**Hand-over after the visit to the crushing-plant builder**

They build jaw-crusher stations for quarries and want a pedestal hydraulic rock breaker boom on each one: a fixed, slewing boom with its own hydraulic hammer, to break oversize stones on the grizzly over the feed. Today a man climbs down with a bar. They need 40 a year.

- **Reach:** 9 m from the slewing axis to the tool's point. With the hammer upright, it must cover radii of 3.5 to 6 m on a grizzly 1.5 m below the platform, and clear a blocked pocket 5.5 m below.
- **Movement:** full circle, and on round the same way without unwinding. Half a turn within 15 s. Operators also rake stones, so the tool must swing through 140° on the arm.
- **Hammer:** the 900 kg class, with at least 400 blows a minute of 1.2 kJ.
- **Platform:** steel, and we may weld to it. Its edge is 0.7 m in front of the slewing axis. The foot may be 1.2 m across, and the machine with hammer may weigh 6 t.
- **Supply:** their power unit gives 90 L/min at up to 25 MPa through 3/4 inch hoses, and 24 V at 10 A.
- **Safety:** the operator stands clear, with a remote. A torn hose mustn't drop anything, and a lost signal must stop everything.
- **Surroundings:** outdoors, two shifts, stone dust, mud and flying splinters. Greasing is by hand gun.
- **Service:** oil seals between the standing and turning parts must be replaceable without lifting the machine off.

Price matters, but so does a blocked crusher: a middle-priced machine.

We're a plate-welding and machining shop. Our mill can't take a boom-sized weldment, so large pivots are bored with a hired portable line borer. A deep U-shaped fold hits our press brake's ram.

---

**Covering a level grizzly**

1. **Boom, arm and hammer in series.** With a single boom the hammer's pivot moves on one circle, so an upright hammer meets a grizzly 1.5 m down at only one radius. A second link frees radius from height.

2. **Lengths.** The boom is 4,600 mm between pins and the arm 2,490; the tool's point is 2,490 from the arm's nose pin. The arm stops 37° short of straight, which costs 0.34 m. From the slewing axis that leaves 15 + 6,752 + 2,490 = 9,257 mm.

3. **Full-circle slewing.** Two cylinders on a crank would be cheaper, but they can't turn past a half circle or so. I use a bought 1,020 mm ball slewing ring with internal teeth and a rotary union on the axis. A 63 cm³ motor gives about 200 N m, and the ratio is 124:1, so 24.8 kN m at most. At 25 L/min it turns at about 3 rpm. With an estimated 90 t m² at full reach, and 15% of the torque lost in the gears, it needs about 1.4 s to gain speed.

**Holding 900 kg at the end of the arm**

4. **Two lift cylinders, 101.6 bore.** At 25 MPa they push 2 × 203 = 405 kN. One cylinder would need a 144 mm bore, and would put 90 MPa on a 70 × 64 bush where each of two puts 45. The lever is 0.68 m at best, so 276 kN m, and 0.37 m with the boom fully up, so 151 kN m. The weights need about 80 there.

5. **Rods sized by buckling.** The lift rod is 69.85 mm. Over 2,667 mm, taken as rod all the way, it buckles at 340 kN against 203. A 63.5 rod would leave a factor of only 1.1.

6. **Arm cylinder on the boom's back, 111.1 bore and 76.2 rod.** It pulls to lift the arm: 5,138 mm² × 25 MPa = 128 kN, on a lever of 0.375 m, so 48 kN m. Arm and hammer held out level need about 41, or 21 MPa. This axis has the least reserve. Pin friction, line losses and the return oil's back pressure, which acts on 1.9 times the area, come on top and must be worked out before release; if they take the last 4 MPa, the bore must grow.

7. **Four-bar tilt.** A cylinder straight onto the hammer's bracket would keep only a third of its lever at 70° either side of square. Side links of 500 mm and a coupler of 440 give 163°. The cylinder is 88.9 bore, with 850 stroke. Its lever is shortest with the hammer tucked in: 155 kN × 0.097 m = 15 kN m, where 900 kg on about 1 m need 9.

**A boom that is deepest where it is pushed**

8. **Bent box.** The two lift rods meet the boom on one knee pin, where the box is 618 mm deep. Flanges are 312 × 15.88; webs are 12.7 at the knee and 9.53 elsewhere. The whole 276 kN m across the knee makes about 60 MPa. Splicing each flange from three lengths leaves only the middle one with a large bend.

9. **Plates under the lugs.** Cylinder lugs stand inboard of the webs and would bend the flange between them. So plates stand inside the boxes, under both toes of the boom's lugs and under one toe of each of the arm's, welded to flange and webs.

10. **Welded S355 plate, not castings.** Forty a year doesn't pay for patterns of this size. Bosses and tubes go in with stock in their bores, which are then bored in line.

11. **Pins.** They are 70 mm on boom and arm, 80 at the knee, and 60 on the tilt cylinder, linkage and bracket, in hardened 42CrMo4. Bushes are bronze, with dust seals and nipples. The knee has case-hardened steel bushes, because the overhung rod eyes load their edges.

**Standing on somebody else's platform**

12. **A welded ring, then bolts.** A 750 mm ring with six gussets is welded to the platform; 30 M24 bolts hold the pedestal to it, so the machine can come off. With a 10 mm throat, 276 kN m puts 276e6 / (π/4 × 750² × 10) = 62 MPa on the ring's seam, before the machine's weight. The most loaded bolt sees 4 × 276 / (30 × 0.85) = 43 kN.

13. **True seats for the bearing.** Both seats are faced 3 mm after welding. The deck's spigot and the slew drive's bore are finished in one set-up, which fixes the gear centres.

**Oil, and what happens when it escapes**

14. **Hammer.** Oil lifts the piston against nitrogen, then a spool puts pressure on its larger upper land. One blow takes 1,923 mm² × 90 mm = 173 cm³, so 90 L/min gives 520 a minute before leakage. I expect about 470, of 1.4 kJ.

15. **Hammer bores.** The piston runs straight in the cylinder block and both seal carriers. Their bores are nitrided and ground, because quenched and tempered steel alone would score.

16. **Housing in two folded halves and a back plate.** One U would strike the brake's ram. Buffers and acetal pads keep the power cell off its walls.

17. **Torn hoses and lost signal.** Counterbalance valves hold boom, arm and tilt. Each cylinder's two steel pipes end in hose-burst valves. These shut at 35 to 130 L/min, so a smaller tear still lets the load sink. Preventing that takes counterbalance valves on the cylinders themselves, which aren't in the model yet. The radio's stop relay cuts the coils, so the spools centre and the slew brake falls in.

18. **Lines.** Hoses arch from the valve bank to steel pipes on the boom's back, loop round the arm's pivot, and loop again to the hammer.

**Making**

- Thinner plate is laser cut; most plate of 25 mm and over is plasma cut. Curved flanges are rolled.
- Tubes, bosses, pins, bushes, glands and pistons are turned.
- Rods are turned at their ends, induction hardened, ground, and chromed once the eye is welded on.
- Bought: slewing ring, slew drive, rotary union, valve bank, radio, accumulator, seals, hoses, clamps and fasteners.

**Assembly and service**

1. Weld the boom's knee and the arm on their backs, so the plates under the lugs are welded before the belly shuts the box.
2. Weld the foundation ring to the platform; bolt on pedestal, bearing and turret.
3. Fit union fork, slew drive and valve bank.
4. Pin the boom, then the lift cylinders, arm, arm cylinder, tilt cylinder and linkage.
5. Stack the power cell, lower it into its housing, bolt on the bracket and pin it to the arm.
6. Run pipes and hoses, fill, flush, charge the nitrogen and test.

For new seals, the union's 140 mm square foot lifts through the deck's 146 mm hatch, and the union leaves by the right cheek's opening.

**Check against the brief**

| Target | Verdict |
|---|---|
| 9 m reach | met, 9.26 m |
| Upright from 3.5 to 6 m, 1.5 m down | met, about 2.8 to 7.0 m |
| 5.5 m below the platform | met, 6.6 m |
| Full circle, without unwinding | met |
| Half a turn in 15 s | about 12 s; to be tested |
| Tool swing 140° | met, 163° |
| 900 kg hammer | the cylinders hold it, the arm's with 21 of 25 MPa before losses; knee pin, barrels and bearing to be tested |
| 400 blows a minute of 1.2 kJ | to be tested |
| Foot 1.2 m, edge at 0.7 m | met; 0.99 m across, 0.2 m from the edge |
| 6 t | met, 5.2 t |
| Power unit's oil and 24 V | met; five coils at once take 4.3 A |
| Operator clear, with a remote | met, by radio |
| Torn hose, lost signal | provided for, but for a small tear; to be tested |
| Union out with the turret in place | met |
| Hand-gun greasing, dust, two shifts | nipples at every pivot; wear to be tested |
| Flying splinters | open: the hammer's hoses need guards |
| Middle price | not costed |

**Weak spots**

- The knee pin bends under its overhung eyes: 203 kN × 45 mm gives 180 MPa if the bush's edge carries it, and about 310 if its middle does. The steel yields at about 650, which leaves a factor of 2.1 before hammer shocks. The common 70 mm size would take about 460 MPa and keep only 1.4, and a broken pin can drop the boom. So the knee has its own size, 80 mm, in its tube, its bushes and the lift rods' eyes. Fatigue of this pin and of the boom's welds isn't calculated yet; that comes before the first machine is built.
- The end cushions may peak near 67 MPa, an estimate, so I'll measure it on the first cylinder. Walls of 9.5 mm, and 11.1 on the arm's cylinder, would then see a mean of 310 to 360 MPa, about their yield point, and a barrel could burst. So the walls are 14.3 mm, and 17.5 on the arm's, which brings the worst to 360 / 1.5 = 240 MPa.
- The bearing's maker must confirm the ring for 276 kN m with hammer shocks.
- The plant builder must confirm that the platform carries the same load.

design.py (build123d, millimetres) builds the pieces and their assembly, and ends with product, the parts list, where each made piece names the folder of its shop programs. Its other words: bodies: what moves as one, the first standing still; joins: how the copies of a body hold; joints: a tree, each at 0 in the pose drawn; stops: copies that meet at the end of a range; loops: pins that close a linkage; couples: gears, screws, belts and cables; cables: drawn only; order: each copy with the way it comes from, and how far; show: about six seconds of the product at work; stands: false if it is held, hung or bolted down; mounted: what a wall, door or bench holds; edge: stands at a table's edge; digs: goes into the ground; yearly: how many are made in a year; spec: the ratings, loads, sizes and flows of such a product; drives: what moves each axis; tools: tool points with their payload; unit: two parts of one bought reducer or screw. Part 1 of 5:

FILE: design.py
"""Pedestal rock breaker boom, 9 m size: slewing turret, bent boom, arm, four-bar linkage and a boxed hydraulic hammer."""
import math
from collections import namedtuple
from fractions import Fraction
from functools import cache

from build123d import *


# Plate as stocked
T6, T8, T10, T13, T16, T19, T25, T32, T38 = 6.35, 7.94, 9.53, 12.7, 15.88, 19.05, 25.4, 31.75, 38.1
WELD_GAP = 0.4  # on the diameter, where a boss or tube is set into a cut hole
EDGE = 1  # lead-in chamfer
BREAK = 0.5  # chamfer on the cut edges of large plates that lie open to the hand; small plates are tumbled
INCH = 25.4

BOOM_ANGLE, ARM_ANGLE, HAMMER_ANGLE = 59.3, -42.8, -79.0

# Pivots. Side views have x forward and y up; z is across, toward the machine's right
BIG, SMALL, HEAVY = 70, 60, 80  # pins; the heavy one is the knee's
PIN_PLAY, BUSH_PRESS, BUSH_CLOSES = 0.08, 0.1, 0.12  # a bush is bored oversize by what its bore closes when it is pressed in
BUSH_WALL, SEAL_W, SIDE_PLAY, TUBE_RELIEF = 7.5, 6, 1, 8
BUSH_L = {BIG: 64, SMALL: 50, HEAVY: 64}
EYE_W = {d: length + 2 * SEAL_W for d, length in BUSH_L.items()}
LUG_IN = {d: width / 2 + SIDE_PLAY for d, width in EYE_W.items()}
BOSS_D, SMALL_BOSS_D, FLAG_R, FLAG_ARM, FLAG_TIP = 105, 88, 52, 95, 26
COLLAR_D, COLLAR_L, KNEE_COLLAR_D, KNEE_COLLAR_L = 92, 28, 112, 40
GREASE_ASIDE, GREASE_GROOVE = 16, 5

# Foundation ring and pedestal
SHELL_D, STUB_H, FLANGE_D, FLANGE_BORE, HEAD_FLANGE_D = 750, 142, 920, 704, 880
ANCHORS, ANCHOR_R, STUB_GUSSETS = 30, 425, 6
# The ring and its gussets are welded on site to the crusher's steel platform: the ring all round in a bevel with a fillet over it, the gussets on both sides, throats 10 at least.
# The lift cylinders' 276 kN m and the machine's weight put 66 MPa on the ring's seam alone
SITE_BEVEL = 10
DECK_TOP, DECK_D = 570, 1030
RING_D, RACE_D, RING_H, RING_STEP, RING_BOLTS, OUTER_BOLT_R, INNER_BOLT_R = 1020, 900, 80, 8, 36, 485, 415
DECK_Z = DECK_TOP - T38
FACED, RING_PILOT_D = 3, RACE_D - 0.2  # both seats of the bearing are faced after welding; the deck keeps a spigot for the outer ring
RING_Z, HEAD_FLANGE_T = DECK_Z + FACED - RING_STEP - RING_H, T38 - FACED
FOOT_FLANGE_Z, HEAD_FLANGE_Z = STUB_H + T32, RING_Z - HEAD_FLANGE_T
SHELL_Z = FOOT_FLANGE_Z + T32
SHELL_H = HEAD_FLANGE_Z - SHELL_Z
SHELL_WINDOWS = [(180, 34, 50, 140), (135, 12, 55, 130)]  # middle and width in degrees, sill, lintel
HAND_HOLE = (228, 30, 30, 150)  # to the union's hoses
FLOOR_Z, UNION_D, UNION_BOLT_R, STEM_D, STEM_AF = 375, 125, 78, 80, 80
WEEP_HOLES, WEEP_R, WEEP_D = 3, 315, 20
PANEL_X, PANEL_W, PANEL_H, COUPLING_Z = -300, 230, 130, 300
COUPLINGS, DRAIN_Y, SOCKET_Y, COUPLING_TAIL = (-70, -15), 32, 74, 40

# Slew gearing: 20 x 124 / 20 = 124 to 1
MODULE, RING_TEETH, PINION_TEETH, SHIFT, BACKLASH, REDUCER_RATIO = 6, 124, 20, 0.3, 0.5, 20
DRIVE_X = -MODULE * (RING_TEETH - PINION_TEETH) / 2
PINION_W, PINION_BORE, SPLINES, SPLINE_D, SPLINE_W = 76, 56, 8, 65, 10  # spline ISO 14, 8 x 56 x 65
SPLINE_PLAY, SPLINE_TIP_PLAY, SPLINE_CORNER = 0.08, 0.5, 0.5  # its sliding fit: slots so much over their width (H11) and teeth so much under it (d10); the bore centres the pinion
PINION_Z = RING_Z + RING_H - PINION_W
PAD_D, PAD_H, PAD_SPIGOT, PILOT_D, DRIVE_BOLTS, DRIVE_BOLT_R = 330, 25, 230, 200, 12, 148
PAD_TOP = DECK_TOP + PAD_H

# Turret
FOOT, LIFT_BASE, LIFT_Z = (15, 1230), (450, 700), 239
CHEEK_IN = LIFT_Z + LUG_IN[BIG]
CHEEK_OUT, CHEEK_BACK = CHEEK_IN + T32, -335
CHEEK = [(400, DECK_TOP), (405, 595, -22), (*LIFT_BASE, 76), (400, 806, -34), (70, 1272, 80), (-130, 1292, 62), (CHEEK_BACK, 1200), (CHEEK_BACK, DECK_TOP)]
CHEEK_WINDOW, CHEEK_PORT, CHEEK_EYE = (-88, 115, 820, 35), (-228, 1148, 92, 52), (-155, 1272, 45)
RIB_X, RIB = -140, [(0, 0), (140, 0), (140, 140), (24, 600), (0, 600)]
FRONT_X, FRONT_BEND = 305, 205
FRONT = [(FRONT_X, DECK_TOP), (FRONT_X - FRONT_BEND, 690, FRONT_BEND), (-15, 1070)]
FRONT_NOTCH = (300, 105)
WALL_X, WALL_H, WALL_WINDOW = -125, 490, (340, 240)
SHELF_TOP, SHELF_END, SHELF_START, SHELF_IN = 1195, -750, -400, 287
BANK_X, BANK_FEET, SECTION_W = -580, (55, 188), 48
RECEIVER, RECEIVER_SIZE, RECEIVER_FEET = (25, 982), 195, (88, 110)
NAMEPLATE, NAMEPLATE_SIZE, NAMEPLATE_SCREW = (25, 1098), (165, 58), 74
HOLD_VALVE_X, HOLD_VALVE_BOLT = 190, 88
UNION_HATCH, UNION_FORK, FORK_BOLT = (146, 146, 18), (170, 250), 105
STEM_FLOAT, STEM_LIP = 3, 1  # at each flat: the union's stem floats in its fork, and the gasket's lip follows it
COVER_Y, COVER, COVER_SCREWS = -383, (170, 100), (72, 37)
COVER_HOLE, GASKET_T = (110, 50), 2
FLAG_TURN = {"foot": -150, "lift": 175, "tip": 160, "boom lug": 185, "heel": 40, "tilt": 190}

# Boom, from its foot pin. Outlines run anticlockwise through points (x, y) and round circles (x, y, radius)
BOOM_L, KNEE, ARM_CYLINDER_BASE = 4600, (1952, 838), (2608, 1045)
BOOM_HALF, LIP, BOOM_SKIN = 148, 8, T16
BOOM_IN = BOOM_HALF - T10
FOOT_TUBE_D, KNEE_TUBE_D, KNEE_RING_D, FORK_R = 139.7, 139.7, 220, 92
BOOM_BELLY = [(0, 0, FOOT_TUBE_D / 2), (2055, -776, -1313), (4225, 10)]
BOOM_TOP = [(4235, 252), (1892, 268, 885), (121, 50, 130), (0, 0, FOOT_TUBE_D / 2)]
WEB_SPLICES = [(1295, 1090), (2855, 2955), (3980, 4060)]  # on the belly, on the top
BELLY_SPLICES, TOP_SPLICES, FOOT_DOUBLER = (1215, 2785), (3050, 1000), (238, 146)
BOOM_BAFFLES, ANGLE_L, ANGLE_LEG, ANGLE_WALL, STRIP = (800, 1560, 3450), 1000, 25.4, 3, (280, 50)
FORK_TAILS, FORK_NOTCH = (4045, 4115), (4150, 158, 36)  # the doubler's two tails, by the belly and by the top, and the hollow between them
KEEPER, KEEPER_BOLT, KEEPER_BLOCK = (40, 160), 58, (40, 44)
ROOT_FACE, FLANGE_STRIP, ARM_STRIP = 1.5, (50, 225), (50, 210)  # a splice of flange or web is bevelled 45 degrees down to its root face, and welded through onto a strip or a sealing run
BOOM_LUG_FOOT = (2290, 2648)
BOOM_EYE_ANGLE, BOOM_EYE_SPREAD, BOOM_EYE_RISE, BOOM_EYE_D = 78, 5, 45, 40
LAMP_STUDS = [(2150, 975), (2150, 860), (2120, 700)]
PIPE_D, PIPE_WALL, PIPE_R, PIPE_PITCH, PIPE_Z = 22.225, 3, 45, 45, 172
CLAMP_H, CLAMP_W, CLAMP_BAR = 20, 30, (T32, T19)
PIPE_JOINT_X, PIPE_JOINT_GAP = 2860, 20
CLAMP_STATIONS, KNEE_CLAMP_ANGLE, POST_RUN, POST_TURN = (760, 2965, 3640), 101, 415, -14

# Arm, from its pivot
ARM_L, HEEL, TILT_BASE, LINK_PIN = 2490, (-603, 188), (384, 507), (2142, 20)
ARM_HALF, ARM_TUBE_L = 115, 256
ARM_IN, FORK_IN = ARM_HALF - T10, ARM_TUBE_L / 2 + SIDE_PLAY
PIVOT_TUBE_D, NOSE_TUBE_D, LINK_TUBE_D = 139.7, 127, 107.95
ARM_BELLY = [(-25, -22, 108), (2330, 20, 108), (ARM_L, 0, NOSE_TUBE_D / 2)]
ARM_TOP = [(ARM_L, 0, NOSE_TUBE_D / 2), (-90, 345, 110)]
ARM_BACK = [ARM_TOP[1], (-385, 250, 105), ARM_BELLY[0]]
ARM_SPLICE, NOSE_DOUBLER, WEAR_STRIPS, WEAR_STRIP = 200, 1990, (1580, 2320), (T38, T16)
PIVOT_DOUBLER_D = 230
HEEL_LUG_FOOT, TILT_LUG_FOOT = (-330, -290), (-50, 440)  # where the lugs end: over and under the heel; back and front
ARM_BAFFLES = (TILT_LUG_FOOT[1], 1450)
ARM_PIPE = [(868, 160), (922, 208, -PIPE_R), (1340, 85, -100), (1510, 120)]
ARM_CLAMP_X, CLAMP_PAD, PAD_BOLTS, STOP_VALVE_BODY = 1130, (70, 80), (33, PIPE_PITCH), (6, 66)
STOP_VALVE_MIDDLE = sum(STOP_VALVE_BODY) / 2
PAD_POINTS = [(i * PAD_BOLTS[0] / 2, j * PAD_BOLTS[1] / 2) for i in (-1, 1) for j in (-1, 1)]
PLUG_WELDS, PLUG_WELD_D = [(2045, 20), (2345, 10)], 20
GREASE_TAB_AT, GREASE_TAB, TAB_NIPPLES = (1210, -85), (60, 45), [(-15, 26), (15, 26)]

# Linkage and bracket, the bracket from the nose pin with x along the tool
LINK_L, COUPLER_L, BRACKET_PIN = 500, 440, (24, 394)
LINK_R, LINK_WAIST, COUPLER_HALF, COUPLER_IN = 60, 36, 44, 62
LINK_CORNERS = [(LINK_L + 45, 6, 25), (LINK_L - 10, 58, 25)]
COUPLER_WEB_END, COUPLER_WINDOW = COUPLER_L - 100, (170, 55)
EAR_R, DOUBLER_R, EAR_FOOT = 76, 62, (-82, 492)

# Hammer, upright, from the floor of its housing on the tool's axis; x is toward its front
NOSE_H, NOSE_X = 1655, -245
HOUSING_H, HOUSING_IN, HOUSING_BEND, HOUSING_BACK = 1445, 140.3, 22, -235
HOUSING_OUT = HOUSING_IN + T13
HOUSING_EDGE = [(-232, 0), (-232, 85), (-205, 125), (-205, 520), (-263, 660), (-263, 1290), (-305, HOUSING_H)]
HOUSING_REAR = [(-HOUSING_IN, 0), (-HOUSING_IN - 120, 470, 120), (HOUSING_BACK + 120, 700, -120), (HOUSING_BACK, HOUSING_H)]
HOUSING_SLOT, HOUSING_PLUG, HOSE_WINDOW = (-176, 948, 160, 32), (-160, 1190), (900, 130, 170)
TOP_WINDOW, BAND_H, BAND_BACK, BAND_NOTCH = (1380, 70, 170), 130, -195, (90, 70)
HOIST_EYE = (-240, 580, 30)
TOP_PLATE, SOLE = (-335, 260, 220), (-245, 176, 176)  # back, front, half width
FLANGE_BOLTS = [(x, y) for x in (-298, -125, 48, 223) for y in (-190, 190)] + [(x, y) for x in (-298, 223) for y in (-65, 65)]
GUSSETS_X, FRONT_GUSSETS_Y, GUSSET = (-212, -42, 106), (-108, 108), (60, 200)
BRACKET_H = HOUSING_H + T25
EAR_X = NOSE_H - BRACKET_H - T25
TOOL_D, TOOL_L, TOOL_POINT, TOOL_HEAD, TOOL_LAND, TOOL_DROP = 100, 1280, 190, (80, 70), 72, 55
RETAINER_Z, STOP_PIN_X = 195, 96

# Power cell
CELL_HALF, CELL_BAR, BUFFER_T = 120, 298.45, 20
FRONT_HEAD_L, BLOCK_L, BACK_HEAD_L = 605, 490, 205
BLOCK_Z = BUFFER_T + FRONT_HEAD_L
BACK_HEAD_Z = BLOCK_Z + BLOCK_L
CELL_TOP = BACK_HEAD_Z + BACK_HEAD_L
TIE_XY, TIE_DEPTH, BUSH_SEAT, CARRIER_D, CARRIER_L, GAS_ROOM = 82, 60, 135, 150, 80, (135, 125)
LAND_D, NOSE_D, TAIL_D, LANDS_L, NOSE_L, TAIL_L = 108, 100, 96, 197, 225, 201
NITRIDE_DEPTH, NITRIDE_HRC = 0.4, 55  # the skin of the block's and the seal carriers' bores, in which the hardened piston runs
NOSE_SEALS, NOSE_DRAIN, NOSE_O_RINGS, TAIL_SEALS, TAIL_DRAIN, TAIL_O_RINGS = (6, 21), 37, (22, 47), (37, 50.5), 65.5, (50, 71)  # from a seal carrier's outer end
U_SEAL = (15, 10)  # a seal's height on the diameter, and its groove's width
DRAIN_W, DRAIN_RING_D, DRAIN_WAY, DRAIN_PLUG_L = 4, 156, 3.5, 8  # the block's drain grooves stay 6 clear of both galleries; a drilled way joins each to the return
CUSHION, IMPACT, BLOW_STROKE = 20, 52, 90  # the piston's dashpot, its height when it meets the tool, and how far it rises from there
STRIKE = BLOCK_L - 2 * CARRIER_L + CUSHION - LANDS_L  # stop to stop
PISTON_Z = BLOCK_Z + CARRIER_L - CUSHION - NOSE_L
IMPACT_Z = PISTON_Z + IMPACT
RETAINER_D, RETAINER_Y, STOP_PIN_D, STOP_PIN_L = 36, 55, 20, 200
PAD_DISC, PAD_PEG, PAD_ASIDE, LOW_PAD_Z, HIGH_PAD_Z = 75, 25, 48, 62, 1262  # in pairs by the housing's corners, the low ones where the sole stiffens its walls
TOOL_NIPPLES, HOIST_Y = (115, 355), 92
PORT_Y, LOW_PORT, PILOT_PORT, FEED_PORT, DRAIN_PORT, HIGH_PORT = 36, 717, 822, 845, 868, 1022
MAIN_WAY, GALLERY_D, GALLERY_Y, PILOT_WAY = 22, 23, 38.5, 10  # the main ways pass 1000 L/min at the end of a blow
VALVE_Z, VALVE_L, VALVE_W, VALVE_T, SPOOL_D, SPOOL_Z, SPOOL_STROKE = 805, 331, 151.6, 75.5, 25, 935, 30
SLEEVE_D, SLEEVE_PRESS, SLEEVE_CLOSES, SLEEVE_WAY, SPOOL_SEAT_T, SPOOL_SEAT_HOLE = 40, 0.03, 0.01, 12, 12, 16
SLEEVE_LEAD = (2, 3)  # a cone of 18 degrees in the case's mouth leads the sleeve's O-ring in (ISO 3601-2): on the diameter, and length
SHIM, CAP_T, PORT_RING, PILOT_RING, PORT_CORD = 1.9, 32, 26, 12, 2.5  # a shim holds O-rings in its holes, squeezed to its thickness
VALVE_BOLTS = [(y, z) for y in (-60, 60) for z in (822, 945, 1022)]
CAP_BOLTS, ACCUMULATOR_BOLT_R = [(x, y) for x in (-24, 24) for y in (-58, 58)], 70

Ram = namedtuple("Ram", "bore tube wall rod ring pin eye closed stroke port_turn band")  # pin is the base's, eye the pin in the rod's eye
LIFT = Ram(4 * INCH, 130.175, 14.288, 69.85, 155.575, BIG, HEAVY, 1612, 1055, 180, 540)
CROWD = Ram(35 / 8 * INCH, 146.05, 17.462, 76.2, 171.45, BIG, BIG, 1710, 1085, 40, 490)
TILT = Ram(3.5 * INCH, 117.475, 14.288, 60.325, 142.875, SMALL, SMALL, 1400, 850, 50, 620)
BASE_FLATS, BASE_PORT, BASE_L, BASE_SPIGOT = 128, 118, 165, 10
ROOT_GAP, ROOT_STOP, RING_LAND = 4, 1, 12  # at the barrel's two welds: the root's width, the step that sets it, and the head ring's land for a fillet of 11
PISTON_L, ROD_SOCKET, GLAND_SPIGOT = 60, 20, 85
# End cushion: a sleeve floats on the rod's stem and plugs the gland's spigot over the end of the way out, so the oil before the piston must leave by a tapering groove.
# The oil's pressure seats it on the rod's shoulder; on the way back it lifts off, and the oil comes in through its bore and the slot in its back
ROD_STEM, ROD_STEM_PLAY = {LIFT: 55, CROWD: 60, TILT: 50}, 0.05
CUSHION_L, CUSHION_OVER, CUSHION_PLAY, CUSHION_LEAD = 32, 4, 0.06, (2, 3)  # length, the spigot's bore over the rod, play in that, lead cone
CUSHION_FLOAT, CUSHION_LIFT = 1, 0.4  # its play on the stem: on the diameter, and lengthwise
THROTTLE_D, THROTTLE_DEPTHS, REFILL_D, REFILL_DEPTH = INCH / 8, (0.3, 1.5), 5 / 16 * INCH, 3  # the round groove, from the sleeve's back to its front, and the round slot
GLAND_FLANGE, GLAND_NOSE, GLAND_BOLTS, HEAD_RING_L, HEAD_PORT = 25, 55, 8, 105, 48
HONED, ROD_GROUND = 0.05, 0.08  # a bore over its size (H9), and a rod under it before the chrome (f7)
RING_SOCKET, RING_SEAT, RING_RELIEF = 43, 0.6, INCH / 8  # the head ring sits so deep on a seat ground so much under the tube, and its bore is so much wider
ROD_LEAD, BARREL_LEAD, RING_LEAD = (2.7, 5), (0.9, 2), (0.7, 4)  # cones of 13 to 20 degrees that lead the seals on: off the diameter at their end, and length
ROD_EYE_R, ROD_NECK = {BIG: 62, SMALL: 55, HEAVY: 67}, {BIG: 130, SMALL: 115, HEAVY: 130}
EYE_PEG, EYE_WELD = (25, 15), 14  # the peg that centres an eye on its rod, and the depth of the groove that the weld fills
PORT_BOSS_D, PORT_BOSS_L, PORT_RISE, PORT_SOCKET = 38, 46, 24, 9
TILT_BASE_BAND = 450
OIL_MPA = 25


# Geometry

def polar(origin, length, angle):
    return origin[0] + length * math.cos(math.radians(angle)), origin[1] + length * math.sin(math.radians(angle))


def heading(a, b):
    return math.degrees(math.atan2(b[1] - a[1], b[0] - a[0]))


def carried(origin, angle, point):
    """A point of a link that lies at origin, turned by angle."""
    return polar(polar(origin, point[0], angle), point[1], angle + 90)


def meet(a, from_a, b, from_b):
    """The joint of two bars, left of the way from a to b."""
    span = math.dist(a, b)
    return polar(a, from_a, heading(a, b) + math.degrees(math.acos((from_a**2 + span**2 - from_b**2) / (2 * from_a * span))))


def radius(item):
    return item[2] if len(item) > 2 else 0


def runs(path):
    """The straights (start, end, heading) of a line that is laid round circles like a belt; a negative radius turns right."""
    found = []
    for a, b in zip(path, path[1:]):
        way = heading(a, b) + math.degrees(math.asin((radius(a) - radius(b)) / math.dist(a[:2], b[:2])))
        found.append((polar(a, radius(a), way - 90), polar(b, radius(b), way - 90), way))
    return found


def turn_between(before, after, r):
    """Degrees that a line turns on a circle of signed radius r."""
    return math.copysign(math.copysign(1, r) * (after[2] - before[2]) % 360, r)


def belt_edges(path):
    straights = runs(path)
    found = [Edge.make_line(*straights[0][:2])]
    for circle, before, after in zip(path[1:], straights, straights[1:]):
        if r := radius(circle):
            middle = polar(circle, r, before[2] + turn_between(before, after, r) / 2 - 90)
            found.append(Edge.make_three_point_arc(before[1], middle, after[0]))
        found.append(Edge.make_line(*after[:2]))
    return found


def outline(path):
    """The face inside a closed line."""
    return Face(Wire(belt_edges([*path, path[0], path[1]])[: -1]))


def offset_line(path, by):
    """The same line, moved to its right."""
    moved = [(*item[:2], radius(item) + by) for item in path]
    straights = runs(moved)
    return [straights[0][0], *moved[1:-1], straights[-1][1]]


def backward(path):
    return [(*item[:2], -radius(item)) for item in path[::-1]]


def strip(path, t):
    """The edge view of a bent plate that lies right of its line."""
    return outline(offset_line(path, t) + backward(offset_line(path, 0)))


def station(path, run, x, out=0):
    """The point over x on a straight of a line, out to its right."""
    start, _, way = runs(path)[run]
    return polar(polar(start, (x - start[0]) / math.cos(math.radians(way)), way), out, way - 90)


def standing(path, run, x, out=0):
    """A place on a straight, with x along it and y to its left."""
    return Location((*station(path, run, x, out), 0), (0, 0, runs(path)[run][2]))


def depth_at(belly, run, x, top, top_run):
    """Clear height of a box, square to its belly."""
    start, _, way = runs(top)[top_run]
    here, up = station(belly, run, x), runs(belly)[run][2] + 90
    return math.dist(here, start) * math.sin(math.radians(heading(here, start) - way)) / math.sin(math.radians(up - way))


def circle_of(count, r, first=0):
    return [polar((0, 0), r, first + 360 * k / count) for k in range(count)]


def gear(teeth, tip, root, thinner):
    """Involute teeth with the slew gearing's module and shift, one of them on +x."""
    pitch, pressure = MODULE * teeth / 2, math.radians(20)
    base, involute = pitch * math.cos(pressure), lambda a: math.tan(a) - a
    half = (MODULE * (math.pi / 2 + 2 * SHIFT * math.tan(pressure)) - thinner) / (2 * pitch) + involute(pressure)
    start = max(base, root)
    flank = [(r, math.degrees(half - involute(math.acos(base / r)))) for r in (start + (tip - start) * (k / 5) ** 1.5 for k in range(6))]
    lines = []
    for k in range(teeth):
        at = lambda r, angle: Vector(polar((0, 0), r, 360 * k / teeth + angle))
        lines += [Edge.make_spline([at(r, side * a) for r, a in flank]) for side in (-1, 1)]
        lines += [Edge.make_line(at(root, side * flank[0][1]), at(start, side * flank[0][1])) for side in (-1, 1) if start > root]
        lines.append(Edge.make_three_point_arc(at(tip, -flank[-1][1]), at(tip, 0), at(tip, flank[-1][1])))
        lines.append(Edge.make_three_point_arc(at(root, flank[0][1]), at(root, 180 / teeth), at(root, 360 / teeth - flank[0][1])))
    return Face(Wire.combine(lines)[0])


# Drilled holes, and the builders that many pieces share

Drilled = namedtuple("Drilled", "at along d depth tap thread pitch", defaults=(0, 0, 0))
COARSE = {4: 0.7, 8: 1.25, 10: 1.5, 12: 1.75, 16: 2, 20: 2.5, 24: 3}
UP, DOWN = (0, 0, 1), (0, 0, -1)


def tapped(at, along, m, thread, pitch=0, depth=0):
    step = pitch or COARSE[m]
    return Drilled(at, along, round(m - step + 0.01, 1), depth or math.ceil(thread + 2 * step), m, thread, pitch)


def tapped_through(points, m, t, pitch=0):
    return [tapped((*p, t), DOWN, m, t + 6, pitch) for p in points]


def drilled_through(points, d, t):
    return [Drilled((*p, t), DOWN, d, t + 2) for p in points]


def drill(holes):
    """Yields the cutters for holes, in place; each ends in the drill's point."""
    for hole in holes:
        r, full = hole.d / 2, max(hole.tap, hole.d) / 2
        half = [(0, 0), (full, 0), *([(full, hole.thread), (r, hole.thread)] if hole.tap else []), (r, hole.depth), (0, hole.depth + 0.6 * r)]
        cutter = Solid.revolve(Face(Wire.make_polygon([(x, 0, z) for x, z in half])), 360, Axis.Z)
        yield Plane(hole.at, z_dir=hole.along) * cutter


def sink(holes):
    if holes:
        add(list(drill(holes)), mode=Mode.SUBTRACT)


def half_section(outside, inside=()):
    """Half the section of a round piece from rows (diameter, z); a third number is the radius of an arc up to that row, negative if hollow."""
    low, high = outside[0][1], outside[-1][1]
    core = list(inside) or [(0, low), (0, high)]
    rows = [*outside, *([(0, high)] if core[-1][1] != high else []), *core[::-1], *([(0, low)] if core[0][1] != low else [])]
    lines = []
    for a, b in zip(rows, rows[1:] + rows[:1]):
        start, end = Vector(a[0] / 2, 0, a[1]), Vector(b[0] / 2, 0, b[1])
        if len(b) > 2:
            chord = end - start
            bulge = b[2] - math.copysign(math.sqrt(b[2] ** 2 - chord.length**2 / 4), b[2])
            lines.append(Edge.make_three_point_arc(start, (start + end) / 2 + Vector(chord.Z, 0, -chord.X).normalized() * bulge, end))
        elif start != end:
            lines.append(Edge.make_line(start, end))
    return Face(Wire(lines))


def rod_rows(d, low, high, c=EDGE):
    return [(d - 2 * c, low), (d, low + c), (d, high - c), (d - 2 * c, high)]


def bore_rows(d, low, high, c=EDGE):
    return [(d + 2 * c, low), (d, low + c), (d, high - c), (d + 2 * c, high)]


def groove(d, floor, low, width):
    return [(d, low), (floor, low), (floor, low + width), (d, low + width)]


COVE = 1.5


def coved(rows):
    """The same outside, with its grooves rounded at the floor so that it bears the quench."""
    rows = list(rows)
    for k in range(len(rows) - 4, -1, -1):
        a, b, c, d = rows[k: k + 4]
        if a[1] == b[1] and c[1] == d[1] and b[0] == c[0] < min(a[0], d[0]):
            rows[k + 1: k + 3] = [(b[0] + 2 * COVE, b[1]), (b[0], b[1] + COVE, -COVE), (c[0], c[1] - COVE), (c[0] + 2 * COVE, c[1], -COVE)]
    return rows


def relief(d, low):
    """The groove in which a grinding wheel runs out at a shoulder."""
    return groove(d, round(d) - 4, low, 2 * COVE)


def turned(outside, inside=(), holes=()):
    with BuildPart() as part:
        revolve(half_section(outside, inside), Axis.Z)
        sink(holes)
    return part.part


def plate(path, t, bores=(), holes=()):
    """A cut plate, lying on z = 0; bores are (x, y, diameter)."""
    with BuildPart() as part:
        with BuildSketch():
            add(outline(path))
            for x, y, d in bores:
                with Locations((x, y)):
                    Circle(d / 2, mode=Mode.SUBTRACT)
        extrude(amount=t)
        sink(holes)
    return part.part


def break_edges(part):
    """Chamfers all cut edges, on both faces, of the plate that is being built."""
    chamfer(part.edges().filter_by(Plane.XY), BREAK)


def open_plate(path, t, bores=(), holes=()):
    """A cut plate with the edges of its outline broken; its bores take welded bosses or tubes."""
    with BuildPart() as part:
        with BuildSketch():
            add(outline(path))
        extrude(amount=t)
        break_edges(part)
        for x, y, d in bores:
            stub((x, y, 0), UP, d, t, Mode.SUBTRACT)
        sink(holes)
    return part.part


def open_ring(outer, inner, t, holes):
    with BuildPart() as part:
        add(ring(outer, inner, t))
        break_edges(part)
        sink(holes)
    return part.part


def ring(outer, inner, t, holes=()):
    with BuildPart() as part:
        with BuildSketch():
            Circle(outer / 2)
            if inner:
                Circle(inner / 2, mode=Mode.SUBTRACT)
        extrude(amount=t)
        sink(holes)
    return part.part


def rectangle(x0, x1, y0, y1, r=0):
    return [(x1 - r, y0 + r, r), (x1 - r, y1 - r, r), (x0 + r, y1 - r, r), (x0 + r, y0 + r, r)]


def centred(size, r=0):
    return rectangle(*(side * length / 2 for length in size for side in (-1, 1)), r)


def long_edges(part, t):
    """The four edges that run along a bent plate."""
    return [e for e in part.edges().filter_by(Plane.XY) if abs(e.length - t) > 0.01]


def bent(path, t, half):
    with BuildPart() as part:
        extrude(strip(path, t), amount=half, both=True)
        corners = [Vector(polar(end, depth, through)) for end, _, through in plate_ends(path) for depth in (0, t)]
        chamfer([*long_edges(part, t), *(part.edges().sort_by_distance(corner)[0] for corner in corners)], BREAK)
    return part.part


def plate_ends(path):
    """Both ends of a bent plate's line: the point, and the headings into the plate and through it."""
    (start, _, first), (_, end, last) = runs(path)[0], runs(path)[-1]
    return [(start, first, first - 90), (end, last + 180, last - 90)]


def bent_and_bevelled(path, t, half):
    with BuildPart() as part:
        extrude(strip(path, t), amount=half, both=True)
        chamfer(long_edges(part, t), BREAK)
        for end, inward, through in plate_ends(path):
            corner = polar(end, t, through)
            extrude(outline([polar(end, ROOT_FACE, through), corner, polar(corner, t - ROOT_FACE, inward)]), amount=half, both=True, mode=Mode.SUBTRACT)
    return part.part


def pipe(path):
    start, _, way = runs(path)[0]
    with BuildPart() as part:
        with BuildSketch(Plane((*start, 0), z_dir=(*polar((0, 0), 1, way), 0))):
            Circle(PIPE_D / 2)
            Circle(PIPE_D / 2 - PIPE_WALL, mode=Mode.SUBTRACT)
        sweep(path=Wire(belt_edges(path)))
    return part.part


def block(x0, x1, y0, y1, z0, z1, mode=Mode.ADD):
    """Adds a box to the part that is being built."""
    add(Solid.make_box(x1 - x0, y1 - y0, z1 - z0, Plane((x0, y0, z0))), mode=mode)


def stub(at, along, d, length, mode=Mode.ADD):
    """Adds a cylinder to the part that is being built."""
    add(Solid.make_cylinder(d / 2, length, Plane(at, z_dir=along)), mode=mode)


def hexagon(across, low, high):
    """Adds a hexagon to the part that is being built."""
    add(Solid.extrude(Face(Wire.make_polygon([(*p, low) for p in circle_of(6, across / math.sqrt(3))])), (0, 0, high - low)))


# Standard parts

HEX = {8: (13, 5.3, 6.8), 10: (16, 6.4, 8.4), 12: (18, 7.5, 10.8), 16: (24, 10, 14.8), 20: (30, 12.5, 18), 24: (36, 15, 21.5), 36: (55, 22.5, 31)}  # flats, head, nut


@cache
def hex_bolt(m, length):
    with BuildPart() as part:
        hexagon(HEX[m][0], 0, HEX[m][1])
        stub((0, 0, 0), DOWN, m, length)
    return part.part


@cache
def cap_screw(m, length):
    with BuildPart() as part:
        with BuildSketch(Plane.XY.offset(m * 0.45)) as socket:
            RegularPolygon(m * 0.48, 6)
        stub((0, 0, 0), UP, {4: 7, 8: 13, 10: 16}.get(m, 1.5 * m), m)
        stub((0, 0, 0), DOWN, m, length)
        extrude(socket.sketch, amount=m, mode=Mode.SUBTRACT)
    return part.part


@cache
def nut(m):
    with BuildPart() as part:
        hexagon(HEX[m][0], 0, HEX[m][2])
        stub((0, 0, 0), UP, m, HEX[m][2], Mode.SUBTRACT)
    return part.part


@cache
def lock_nut(m):
    with BuildPart() as part:
        hexagon(HEX[m][0], 0, HEX[m][2])
        stub((0, 0, 0), UP, 1.4 * m, HEX[m][2] + 0.3 * m)
        stub((0, 0, 0), UP, m, 2 * m, Mode.SUBTRACT)
    return part.part


@cache
def o_ring(bore, cord=4):
    with BuildPart() as part:
        Torus((bore + cord) / 2, cord / 2)
    return part.part


@cache
def seal(inner, outer, width):
    return ring(outer, inner, width)


@cache
def fitting(m, thread, across, nose, length, bore=0):
    """A screwed fitting: thread below z = 0, hexagon and nose above."""
    with BuildPart() as part:
        stub((0, 0, 0), DOWN, m, thread)
        hexagon(across, 0, min(length, across * 0.4))
        stub((0, 0, 0), UP, nose, length)
        if bore:
            stub((0, 0, -thread), UP, bore, thread + length, Mode.SUBTRACT)
    return part.part


@cache
def socket_plug(m, thread, head, height, key):
    with BuildPart() as part:
        with BuildSketch(Plane.XY.offset(height)) as socket:
            RegularPolygon(key / 2, 6, major_radius=False)
        stub((0, 0, 0), DOWN, m, thread)
        stub((0, 0, 0), UP, head, height)
        extrude(socket.sketch, amount=-key, mode=Mode.SUBTRACT)
    return part.part


@cache
def make_drain_plug():
    with BuildPart() as part:
        with BuildSketch() as socket:
            RegularPolygon(2.5, 6, major_radius=False)
        stub((0, 0, 0), DOWN, 10, DRAIN_PLUG_L)
        extrude(socket.sketch, amount=-4, mode=Mode.SUBTRACT)
    return part.part


HOSE_END_L, HOSE_END_SOCKET = 70, 14


def make_control_socket():
    with BuildPart() as part:
        add(fitting(20, T16, 27, 26, 45))
        stub((0, 0, 0), DOWN, 16, COUPLING_TAIL)
    return part.part


@cache
def make_hose_end():
    """Cutting-ring union to SAE J514 and swaged ferrule; the pipe ends at z = 0."""
    with BuildPart() as part:
        hexagon(32, -HOSE_END_SOCKET, 8)
        stub((0, 0, 8), UP, 24, 10)
        stub((0, 0, 18), UP, 34, HOSE_END_L - 18)
        stub((0, 0, 0), DOWN, PIPE_D, HOSE_END_SOCKET, Mode.SUBTRACT)
        stub((0, 0, 0), UP, 16, HOSE_END_L, Mode.SUBTRACT)
    return part.part


@cache
def make_burst_valve():
    """A hose end for a cylinder's own pipe. A sprung disc in its body shuts when oil rushes out, so a torn hose drops nothing."""
    with BuildPart() as part:
        add(make_hose_end())
        hexagon(32, 10, 34)
        stub((0, 0, 0), UP, 16, HOSE_END_L, Mode.SUBTRACT)
    return part.part


@cache
def make_pipe_union():
    """Straight cutting-ring union to SAE J514; one pipe ends at z = 0."""
    with BuildPart() as part:
        hexagon(32, -HOSE_END_SOCKET, 4)
        hexagon(30, 6, PIPE_JOINT_GAP - 6)
        hexagon(32, PIPE_JOINT_GAP - 4, PIPE_JOINT_GAP + HOSE_END_SOCKET)
        stub((0, 0, 0), UP, 27, PIPE_JOINT_GAP)
        for z, along in ((0, DOWN), (PIPE_JOINT_GAP, UP)):
            stub((0, 0, z), along, PIPE_D, HOSE_END_SOCKET, Mode.SUBTRACT)
        stub((0, 0, 0), UP, 16, PIPE_JOINT_GAP, Mode.SUBTRACT)
    return part.part


@cache
def make_clamp_half():
    """Half a twin pipe clamp to DIN 3015, pipes along x on z = 0."""
    with BuildPart() as part:
        block(-CLAMP_W / 2, CLAMP_W / 2, -PIPE_PITCH + 3, PIPE_PITCH - 3, 0.5, CLAMP_H)
        for side in (-1, 1):
            stub((-CLAMP_W / 2, side * PIPE_PITCH / 2, 0), (1, 0, 0), PIPE_D, CLAMP_W, Mode.SUBTRACT)
        stub((0, 0, 0), UP, 11, CLAMP_H, Mode.SUBTRACT)
    return part.part


@cache
def make_single_clamp_half():
    """Half a single pipe clamp to DIN 3015."""
    with BuildPart() as part:
        block(-CLAMP_W / 2, CLAMP_W / 2, -35, 35, 0.5, CLAMP_H)
        stub((-CLAMP_W / 2, 0, 0), (1, 0, 0), PIPE_D, CLAMP_W, Mode.SUBTRACT)
        for side in (-1, 1):
            stub((0, side * PIPE_PITCH / 2, 0), UP, 11, CLAMP_H, Mode.SUBTRACT)
    return part.part


@cache
def make_stop_valve():
    """Ball valve with its square stem and four holes for the bolts that hold it to the arm; the pipe ends at z = 0."""
    with BuildPart() as part:
        hexagon(32, -HOSE_END_SOCKET, STOP_VALVE_BODY[0])
        block(-35, 35, -CLAMP_H, CLAMP_H, *STOP_VALVE_BODY)
        stub((0, 0, STOP_VALVE_BODY[1]), UP, 34, 70)
        stub((0, CLAMP_H, STOP_VALVE_MIDDLE), (0, 1, 0), 26, 10)
        block(-7, 7, CLAMP_H + 10, CLAMP_H + 22, STOP_VALVE_MIDDLE - 7, STOP_VALVE_MIDDLE + 7)
        for along, aside in PAD_POINTS:
            stub((aside, -CLAMP_H, STOP_VALVE_MIDDLE + along), (0, 1, 0), 11, 2 * CLAMP_H, Mode.SUBTRACT)
        stub((0, 0, 0), DOWN, PIPE_D, HOSE_END_SOCKET, Mode.SUBTRACT)
        stub((0, 0, 0), UP, 16, 136, Mode.SUBTRACT)
    return part.part


# Foundation ring and pedestal

ANCHOR_POINTS = circle_of(ANCHORS, ANCHOR_R, 180 / ANCHORS)
FOOT_FLANGE_HOLES = drilled_through(ANCHOR_POINTS, 25, T32)
HEAD_FLANGE_HOLES = drilled_through(circle_of(RING_BOLTS, INNER_BOLT_R), 22, HEAD_FLANGE_T)
FLOOR_HOLES = tapped_through(circle_of(4, UNION_BOLT_R, 45), 12, T13)
PANEL_HOLES = [*tapped_through([(y, COUPLING_Z) for y in COUPLINGS], 27, T16, 2), *tapped_through([(DRAIN_Y, COUPLING_Z), (SOCKET_Y, COUPLING_Z)], 20, T16, 1.5)]


def make_foundation_shell():
    return turned([(SHELL_D - 2 * SITE_BEVEL, 0), (SHELL_D, SITE_BEVEL), (SHELL_D, STUB_H)], [(SHELL_D - 2 * T25, 0), (SHELL_D - 2 * T25, STUB_H)])


@cache
def make_foundation_gusset():
    return plate([(0, 0), (120, 0), (120, 25), (70, STUB_H), (0, STUB_H)], T19)


@cache
def make_foot_flange():
    return open_ring(FLANGE_D, FLANGE_BORE - 50, T32, FOOT_FLANGE_HOLES)


def make_pedestal_shell():
    with BuildPart() as part:
        with BuildSketch():
            Circle(SHELL_D / 2)
            Circle(SHELL_D / 2 - T25, mode=Mode.SUBTRACT)
        extrude(amount=SHELL_H)
        for middle, width, sill, lintel in (*SHELL_WINDOWS, HAND_HOLE):
            with BuildSketch(Plane.XY.offset(sill)):
                Polygon((0, 0), polar((0, 0), SHELL_D, middle - width / 2), polar((0, 0), SHELL_D, middle + width / 2), align=None)
            extrude(amount=lintel - sill, mode=Mode.SUBTRACT)
        chamfer([e for face in part.faces().filter_by(GeomType.CYLINDER) for e in face.edges() if e.length < SHELL_D and abs(e.length - SHELL_H) > 0.01], BREAK)  # round the windows, inside and outside
    return part.part


def make_head_flange():
    return open_ring(HEAD_FLANGE_D, FLANGE_BORE, HEAD_FLANGE_T, HEAD_FLANGE_HOLES)


def make_pedestal_floor():  # shuts the gear's room and carries the rotary union; water leaves by its weep holes
    with BuildPart() as part:
        with BuildSketch():
            Circle((SHELL_D - WELD_GAP) / 2 - T25)
            Circle((UNION_D + 1) / 2, mode=Mode.SUBTRACT)
            with PolarLocations(WEEP_R, WEEP_HOLES):
                Circle(WEEP_D / 2, mode=Mode.SUBTRACT)
        extrude(amount=T13)
        sink(FLOOR_HOLES)
    return part.part


def make_coupling_panel():
    return plate(rectangle(-PANEL_W / 2, PANEL_W / 2, FLOOR_Z - PANEL_H, FLOOR_Z), T16, holes=PANEL_HOLES)


INNER_RING_TAP, RING_SINK, WASHER = 36, 21, (37, 21, 3)
BALL_D, BALL_PLAY, BALL_Z = 25, 0.8, (RING_H + RING_STEP) / 2


def make_inner_ring():
    pitch = MODULE * RING_TEETH / 2
    with BuildPart() as part:
        with BuildSketch():
            Circle(RACE_D / 2 - 0.1)
            add(gear(RING_TEETH, pitch + MODULE * (1.25 + SHIFT), pitch - MODULE * (1 - SHIFT), 0), mode=Mode.SUBTRACT)
        extrude(amount=RING_H)
        with BuildSketch():
            with PolarLocations(INNER_BOLT_R, RING_BOLTS):
                Circle(10)
        extrude(amount=INNER_RING_TAP, mode=Mode.SUBTRACT)
        with Locations((0, 0, BALL_Z)):  # the row of balls
            Torus(RACE_D / 2, BALL_D / 2)
    return part.part


def make_outer_ring():
    with BuildPart() as part:
        revolve(half_section(rod_rows(RING_D, 0, RING_H, 2), [(RACE_D, 0), (RACE_D, RING_H)]), Axis.Z)
        with Locations((0, 0, BALL_Z - RING_STEP)):
            Torus(RACE_D / 2, (BALL_D + BALL_PLAY) / 2, mode=Mode.SUBTRACT)
        with BuildSketch():
            with PolarLocations(OUTER_BOLT_R, RING_BOLTS):
                Circle(11)
        extrude(amount=RING_H, mode=Mode.SUBTRACT)
        with BuildSketch():
            with PolarLocations(OUTER_BOLT_R, RING_BOLTS):
                Circle(16.5)
        extrude(amount=RING_SINK, mode=Mode.SUBTRACT)
        for x, y in circle_of(6, 1, 15):  # grease nipples
            stub((x * (RING_D / 2 - 2), y * (RING_D / 2 - 2), RING_H / 2), (x, y, 0), 12, 14)
    return part.part


UNION_FLANGE, UNION_LOW, UNION_HIGH, STEM_SQUARE, STEM_TOP, SLIP_RING_TOP = 18, -62, 125, 160, 275, 325  # from the pedestal floor's top
UNION_FOOT = (140, 140, 15)


def make_union_body():  # stands on the floor. With fork and hoses off, it lifts through the deck and is tipped out through the right cheek's window
    with BuildPart() as part:
        with BuildSketch():
            RectangleRounded(*UNION_FOOT)
        extrude(amount=UNION_FLANGE)
        stub((0, 0, UNION_LOW), UP, UNION_D, UNION_HIGH - UNION_LOW)
        stub((0, 0, UNION_LOW + 20), UP, STEM_D, UNION_HIGH - UNION_LOW, Mode.SUBTRACT)
        stub((0, 0, UNION_LOW + 20), UP, STEM_D + 16, 12, Mode.SUBTRACT)
        for point in circle_of(4, UNION_BOLT_R, 45):
            stub((*point, 0), UP, 13.5, UNION_FLANGE, Mode.SUBTRACT)
    return part.part


def make_union_stem():
    with BuildPart() as part:
        stub((0, 0, UNION_LOW + 20.1), UP, STEM_D - 0.1, STEM_SQUARE - UNION_LOW)
        stub((0, 0, UNION_LOW + 20.1), UP, STEM_D + 15, 11.8)
        block(-STEM_AF / 2, STEM_AF / 2, -STEM_AF / 2, STEM_AF / 2, STEM_SQUARE, STEM_TOP)
        stub((0, 0, STEM_TOP), UP, 72, SLIP_RING_TOP - STEM_TOP)
    return part.part


# Turret

FORK_POINTS = [(0, side * FORK_BOLT) for side in (-1, 1)]
COVER_POINTS = [(i * COVER_SCREWS[0], j * COVER_SCREWS[1]) for i in (-1, 1) for j in (-1, 1)]
HOLD_VALVE_POINTS = [(HOLD_VALVE_X, side * HOLD_VALVE_BOLT) for side in (-1, 1)]
DECK_HOLES = [*(tapped((*p, FACED), UP, 20, 24, depth=28) for p in circle_of(RING_BOLTS, OUTER_BOLT_R)), *tapped_through(FORK_POINTS + HOLD_VALVE_POINTS, 12, T38),
              *(tapped((x, COVER_Y + y, T38), DOWN, 8, 16) for x, y in COVER_POINTS)]


def flag_bolt(pin, name):
    return polar(pin, FLAG_ARM, FLAG_TURN[name])


def deck_plate():
    with BuildPart() as part:
        with BuildSketch():
            Circle(DECK_D / 2)
            RectangleRounded(*UNION_HATCH, mode=Mode.SUBTRACT)
            with Locations((DRIVE_X, 0)):
                Circle((PAD_SPIGOT + WELD_GAP) / 2, mode=Mode.SUBTRACT)
            with Locations((0, COVER_Y)):  # over the ring's teeth, to grease and gauge them
                RectangleRounded(*COVER_HOLE, 20, mode=Mode.SUBTRACT)
        extrude(amount=T38)
    return part.part


def make_deck():
    with BuildPart() as part:
        add(deck_plate())
        revolve(half_section([(DECK_D, 0), (DECK_D, FACED)], [(RING_PILOT_D - 1, 0), (RING_PILOT_D, 0.5), (RING_PILOT_D, FACED)]), Axis.Z, mode=Mode.SUBTRACT)
        chamfer([e for e in part.edges().filter_by(GeomType.CIRCLE) if abs(e.radius - DECK_D / 2) < 0.01], BREAK)
        sink(DECK_HOLES)
    return part.part


def lid(size, t, bores, opening=None, corner=0):
    """A round-cornered plate about the origin, with an opening in its middle."""
    with BuildPart() as part:
        with BuildSketch():
            RectangleRounded(*size, 12)
            if opening:
                add(outline(centred(opening, corner)), mode=Mode.SUBTRACT)
            for x, y, d in bores:
                with Locations((x, y)):
                    Circle(d / 2, mode=Mode.SUBTRACT)
        extrude(amount=t)
    return part.part


def make_gear_cover():
    return lid(COVER, T6, [(*p, 9) for p in COVER_POINTS])


def make_cover_gasket():
    return lid(COVER, GASKET_T, [(*p, 9) for p in COVER_POINTS], COVER_HOLE, 20)


DRIVE_PAD = [(PAD_SPIGOT - 2, -20), (PAD_SPIGOT, -19), (PAD_SPIGOT, 0), (PAD_D, 0), (PAD_D, PAD_H - 1), (PAD_D - 2, PAD_H)], bore_rows(PILOT_D, -20, PAD_H)
DRIVE_POINTS = circle_of(DRIVE_BOLTS, DRIVE_BOLT_R, 180 / DRIVE_BOLTS)
DRIVE_PAD_HOLES = tapped_through(DRIVE_POINTS, 16, PAD_H)


def make_drive_pad():  # its bore is finished with the deck's spigot, which sets the gears' centres within 0.1
    return turned(*DRIVE_PAD, DRIVE_PAD_HOLES)


RECEIVER_POINTS = [(RECEIVER[0] + i * RECEIVER_FEET[0], RECEIVER[1] + j * RECEIVER_FEET[1]) for i in (-1, 1) for j in (-1, 1)]
NAMEPLATE_POINTS = [(NAMEPLATE[0] + i * NAMEPLATE_SCREW, NAMEPLATE[1]) for i in (-1, 1)]

RIGHT_CHEEK_HOLES = [*tapped_through([flag_bolt(LIFT_BASE, "lift")], 16, T32), *(tapped((*p, T32), DOWN, 4, 10) for p in NAMEPLATE_POINTS)]
LEFT_CHEEK_HOLES = [*tapped_through([flag_bolt(LIFT_BASE, "lift"), flag_bolt(FOOT, "foot")], 16, T32), *(tapped((*p, 0), UP, 8, 16) for p in RECEIVER_POINTS)]


def cheek(holes):
    back, front, top, corner = CHEEK_WINDOW
    with BuildPart() as part:
        with BuildSketch():
            add(outline(CHEEK))
            add(outline(rectangle(back, front, DECK_TOP - 2 * corner, top, corner)), mode=Mode.SUBTRACT)
            with Locations(CHEEK_PORT[:2]):
                RectangleRounded(*CHEEK_PORT[2:], 10, mode=Mode.SUBTRACT)
            with Locations(CHEEK_EYE[:2]):
                Circle(CHEEK_EYE[2] / 2, mode=Mode.SUBTRACT)
        extrude(amount=T32)
        break_edges(part)
        with BuildSketch():
            with Locations(FOOT, LIFT_BASE):
                Circle((BOSS_D + WELD_GAP) / 2)
        extrude(amount=T32, mode=Mode.SUBTRACT)
        sink(holes)
    return part.part


def make_right_cheek():
    return cheek(RIGHT_CHEEK_HOLES)


def make_left_cheek():
    return cheek(LEFT_CHEEK_HOLES)


BOSS, SMALL_BOSS = ((rod_rows(d, 0, T32, 3), bore_rows(pin, 0, T32)) for d, pin in ((BOSS_D, BIG), (SMALL_BOSS_D, SMALL)))  # chamfered for a flush weld


@cache
def make_pin_boss():
    return turned(*BOSS)


@cache
def make_small_pin_boss():
    return turned(*SMALL_BOSS)


@cache
def make_turret_rib():
    return open_plate(RIB, T25)


def make_front_plate():
    with BuildPart() as part:
        extrude(strip(FRONT, T25), amount=CHEEK_IN, both=True)
        block(FRONT_X, FRONT_X + T25, DECK_TOP, DECK_TOP + FRONT_NOTCH[1], -FRONT_NOTCH[0] / 2, FRONT_NOTCH[0] / 2, Mode.SUBTRACT)
    return part.part


def make_cross_wall():
    with BuildPart() as part:
        with BuildSketch():
            add(outline(rectangle(-CHEEK_IN, CHEEK_IN, 0, WALL_H)))
            add(outline(rectangle(-WALL_WINDOW[0] / 2, WALL_WINDOW[0] / 2, 50, 50 + WALL_WINDOW[1], 60)), mode=Mode.SUBTRACT)
        extrude(amount=T25)
        break_edges(part)
    return part.part


@cache
def make_lift_lug():
    front = offset_line(FRONT, T25)
    return open_plate([front[0], (440, DECK_TOP), (*LIFT_BASE, 72), (268, 872), station(front, 1, 250), *backward(front[1:2])], T32, [(*LIFT_BASE, BOSS_D + WELD_GAP)])


@cache
def make_shelf_arm():
    with BuildPart() as part:
        with BuildSketch():
            add(outline([(CHEEK_BACK, 1050), (CHEEK_BACK, SHELF_TOP), (SHELF_END, SHELF_TOP), (SHELF_END, 1160), (SHELF_END + 50, 1100)]))
            add(outline([(-385, 1105, 14), (-385, 1140, 14), (-505, 1142, 12)]), mode=Mode.SUBTRACT)
        extrude(amount=T13)
        break_edges(part)
    return part.part


BANK_POINTS = [(BANK_X + i * BANK_FEET[0], j * BANK_FEET[1]) for i in (-1, 1) for j in (-1, 1)]
SHELF_HOLES = tapped_through(BANK_POINTS, 12, T13)


def make_shelf():
    return open_plate(rectangle(SHELF_END, SHELF_START, -SHELF_IN - 22, SHELF_IN + 22, 10), T13, holes=SHELF_HOLES)


def make_union_fork():  # turns the union's stem with the turret, and shuts the deck round it
    return lid(UNION_FORK, T13, [(*p, 13.5) for p in FORK_POINTS], (STEM_AF + 2 * STEM_FLOAT,) * 2)


def make_union_gasket():  # its hole is stretched over the stem
    return lid(UNION_FORK, GASKET_T, [(*p, 13.5) for p in FORK_POINTS], (STEM_AF - 2 * STEM_LIP,) * 2)


def make_nameplate():
    return plate(rectangle(*(NAMEPLATE[k] + side * NAMEPLATE_SIZE[k] / 2 for k in (0, 1) for side in (-1, 1)), 4), 1.21, [(*p, 4.5) for p in NAMEPLATE_POINTS])


REDUCER_FLANGE, REDUCER_H, MOTOR_H, SHAFT_TOP = 24, 250, 170, 150  # from the drive pad's top, but the motor's height from the reducer's top
MOTOR_PORT_Z = REDUCER_H + 110


def make_slew_reducer():
    body = [(PILOT_D - 6, -55), (PILOT_D - 0.06, -52), (PILOT_D - 0.06, 0), (PAD_D, 0), (PAD_D, REDUCER_FLANGE), (230, REDUCER_FLANGE), (230, 90), (250, 110), (250, 225), (220, REDUCER_H)]
    return turned(body, [(90, -55), (90, SHAFT_TOP), (40, SHAFT_TOP), (40, REDUCER_H)], drilled_through(DRIVE_POINTS, 17.5, REDUCER_FLANGE))


def make_slew_motor():  # with its brake housing and crossover relief block
    with BuildPart() as part:
        revolve(half_section([(210, 0), (210, 60), (170, 70), (170, MOTOR_H - 10), (150, MOTOR_H)], [(40, 0), (40, 50), (120, 50), (120, 140), (0, 140)]), Axis.Z)
        block(-135, -70, -65, 65, 75, 145)
    return part.part


def make_slew_rotor():  # cylinder barrel and sun shaft
    return turned([(39.9, SHAFT_TOP - 0.1), (39.9, REDUCER_H + 50.1), (119, REDUCER_H + 50.1), (119, REDUCER_H + 139.9)])


SHAFT_END = PINION_Z - PAD_TOP + 2


def spline_points(width=SPLINE_W + SPLINE_PLAY, tip_play=0):
    root, tip, half = PINION_BORE / 2 - 4, SPLINE_D / 2 - tip_play, width / 2
    flank = [(root, half), (tip - SPLINE_CORNER, half), (tip, half - SPLINE_CORNER)]
    return [carried((0, 0), 360 * k / SPLINES, p) for k in range(SPLINES) for p in [(x, -y) for x, y in flank] + flank[::-1]]


def make_slew_shaft():
    shoulder = PINION_Z + PINION_W - PAD_TOP
    with BuildPart() as part:
        revolve(half_section([(PINION_BORE - 2, SHAFT_END), (PINION_BORE - 0.03, SHAFT_END + 1), (PINION_BORE - 0.03, shoulder), (89.9, shoulder), (89.9, SHAFT_TOP - 0.1)]), Axis.Z)
        with BuildSketch(Plane.XY.offset(SHAFT_END + 1)):
            Polygon(*spline_points(SPLINE_W - SPLINE_PLAY, SPLINE_TIP_PLAY), align=None)
        extrude(amount=shoulder - SHAFT_END - 1)
        stub((0, 0, SHAFT_END), UP, 20, 46, Mode.SUBTRACT)
    return part.part


PINION_TIP = MODULE * (PINION_TEETH + 2 + 2 * SHIFT)


def make_pinion():
    with BuildPart() as part:
        with BuildSketch() as teeth:
            root = PINION_TIP / 2 - 2.25 * MODULE
            add(gear(PINION_TEETH, PINION_TIP / 2, root, BACKLASH))
            fillet([v for v in teeth.vertices() if math.hypot(v.X, v.Y) < root + 0.01], MODULE / 3)
        extrude(amount=PINION_W)
        revolve(half_section(bore_rows(PINION_BORE, 0, PINION_W)), Axis.Z, mode=Mode.SUBTRACT)
        with BuildSketch():
            Polygon(*spline_points(), align=None)
        extrude(amount=PINION_W, mode=Mode.SUBTRACT)
    return part.part


def make_pinion_keeper():
    return ring(75, 22, T10)


BANK_H, BANK_FOOT, BANK_PORT_X, BANK_PORT_TOP, COIL_ZS = 115, 16, 40, 165, (34, 82)


def make_valve_bank():
    """Inlet plate, five proportional sections with coils and hand levers, and end plate."""
    with BuildPart() as part:
        block(-75, 75, -BANK_FEET[1] - 18, BANK_FEET[1] + 18, 0, BANK_FOOT)
        block(-76, 76, -3.5 * SECTION_W, 3.5 * SECTION_W, 0, BANK_H - 6)
        for k in range(-3, 4):
            y = k * SECTION_W
            block(-80, 80, y - SECTION_W / 2 + 1, y + SECTION_W / 2 - 1, 0, BANK_H)
            for side in (-1, 1):
                stub((side * BANK_PORT_X, y, BANK_H), UP, 32, BANK_PORT_TOP - BANK_H)
            if abs(k) == 1:  # counterbalance valves of tilt and crowd
                block(-75, 75, y - SECTION_W / 2 + 2, y + SECTION_W / 2 - 2, BANK_H, BANK_H + 36)
            if abs(k) < 3:
                for z in COIL_ZS:
                    stub((80, y, z), (1, 0, 0), 42, 85)
                block(-130, -80, y - 19, y + 19, 35, 95)
                stub((-118, y, 85), (-0.8, 0, 0.6), 10, 130)
                stub((-206, y, 151), (-0.8, 0, 0.6), 22, 40)
        for x, y in BANK_POINTS:
            stub((x - BANK_X, y, 0), UP, 13.5, BANK_FOOT, Mode.SUBTRACT)
    return part.part


HOLD_VALVE_H = 80


def make_holding_valve():  # counterbalance block of the lift cylinders
    with BuildPart() as part:
        block(-40, 40, -105, 105, 0, HOLD_VALVE_H)
        for side in (-1, 1):
            stub((0, side * 35, HOLD_VALVE_H), UP, 32, 20)
            stub((0, side * HOLD_VALVE_BOLT, 0), UP, 13.5, HOLD_VALVE_H, Mode.SUBTRACT)
    return part.part


def make_receiver():
    half = RECEIVER_SIZE / 2
    with BuildPart() as part:
        with BuildSketch():
            RectangleRounded(RECEIVER_SIZE, RECEIVER_SIZE, 20)
        extrude(amount=95)
        fillet(part.edges().group_by(Axis.Z)[-1], 10)
        block(-58, 58, -45, 35, 92, 95, Mode.SUBTRACT)
        block(-48, 48, -half - 62, -half, 20, 70)
        stub((0, -half - 62, 45), (0, -1, 0), 32, 30)
        stub((0, half, 45), (0, 1, 0), 12, 70)
        for i in (-1, 1):
            x = i * RECEIVER_FEET[0]
            block(x - 11, x + 11, -RECEIVER_FEET[1] - 11, RECEIVER_FEET[1] + 11, 0, 8)
            for j in (-1, 1):
                stub((x, j * RECEIVER_FEET[1], 0), UP, 9, 8, Mode.SUBTRACT)
    return part.part


# Pins, bushes and tubes

def bush_rows(pin, length=0, feed=0):
    """Grease grooves inside and outside, joined by a hole, so that it is fed from its pin or from its eye."""
    length, d, bore = length or BUSH_L[pin], pin + 2 * BUSH_WALL + BUSH_PRESS, pin + BUSH_CLOSES
    outside, inside, middle = rod_rows(d, 0, length), bore_rows(bore, 0, length), length - (feed or BUSH_L[pin] / 2)
    low = middle - GREASE_GROOVE / 2
    return ([*outside[:2], *groove(d, pin + 12, low, GREASE_GROOVE), *outside[2:]], [*inside[:2], *groove(bore, pin + 3, low, GREASE_GROOVE), *inside[2:]],
            [Drilled((pin / 2 + 6, 0, middle), (-1, 0, 0), 4, 6)])


@cache
def make_large_bush():
    return turned(*bush_rows(BIG))


@cache
def make_heavy_bush():  # in the lift rods' eyes
    return turned(*bush_rows(HEAVY))


@cache
def make_small_bush():
    return turned(*bush_rows(SMALL))


KNEE_GREASE = 16  # from a bush's outer end


@cache
def make_knee_bush():  # hardened steel, as the overhung rod eyes load its edge
    outside, inside, holes = bush_rows(HEAVY, feed=KNEE_GREASE)
    return turned(coved(outside), inside, holes)


@cache
def make_coupler_bush():  # reaches up to the rod eye, and so takes the bending off the pin
    return turned(*bush_rows(SMALL, COUPLER_BUSH_L))


def tube_rows(d, length, pin):
    """A pivot tube with a seat for bush and dust seal in each end."""
    half, seat, deep = length / 2, pin + 2 * BUSH_WALL, BUSH_L[pin] + SEAL_W
    mouth = [(pin + TUBE_RELIEF, half - deep), (seat, half - deep), (seat, half - EDGE), (seat + 2 * EDGE, half)]
    return rod_rows(d, -half, half, 2), [(dia, -z) for dia, z in mouth[::-1]] + mouth


FOOT_TUBE_L, KNEE_TUBE_L, COUPLER_TUBE_L = 2 * (CHEEK_IN - SIDE_PLAY), 2 * (LIFT_Z - LUG_IN[BIG]), ARM_TUBE_L / 2 - LUG_IN[SMALL]
FOOT_TUBE, KNEE_TUBE = tube_rows(FOOT_TUBE_D, FOOT_TUBE_L, BIG), tube_rows(KNEE_TUBE_D, KNEE_TUBE_L, HEAVY)
PIVOT_TUBE, NOSE_TUBE = tube_rows(PIVOT_TUBE_D, ARM_TUBE_L, BIG), tube_rows(NOSE_TUBE_D, ARM_TUBE_L, SMALL)
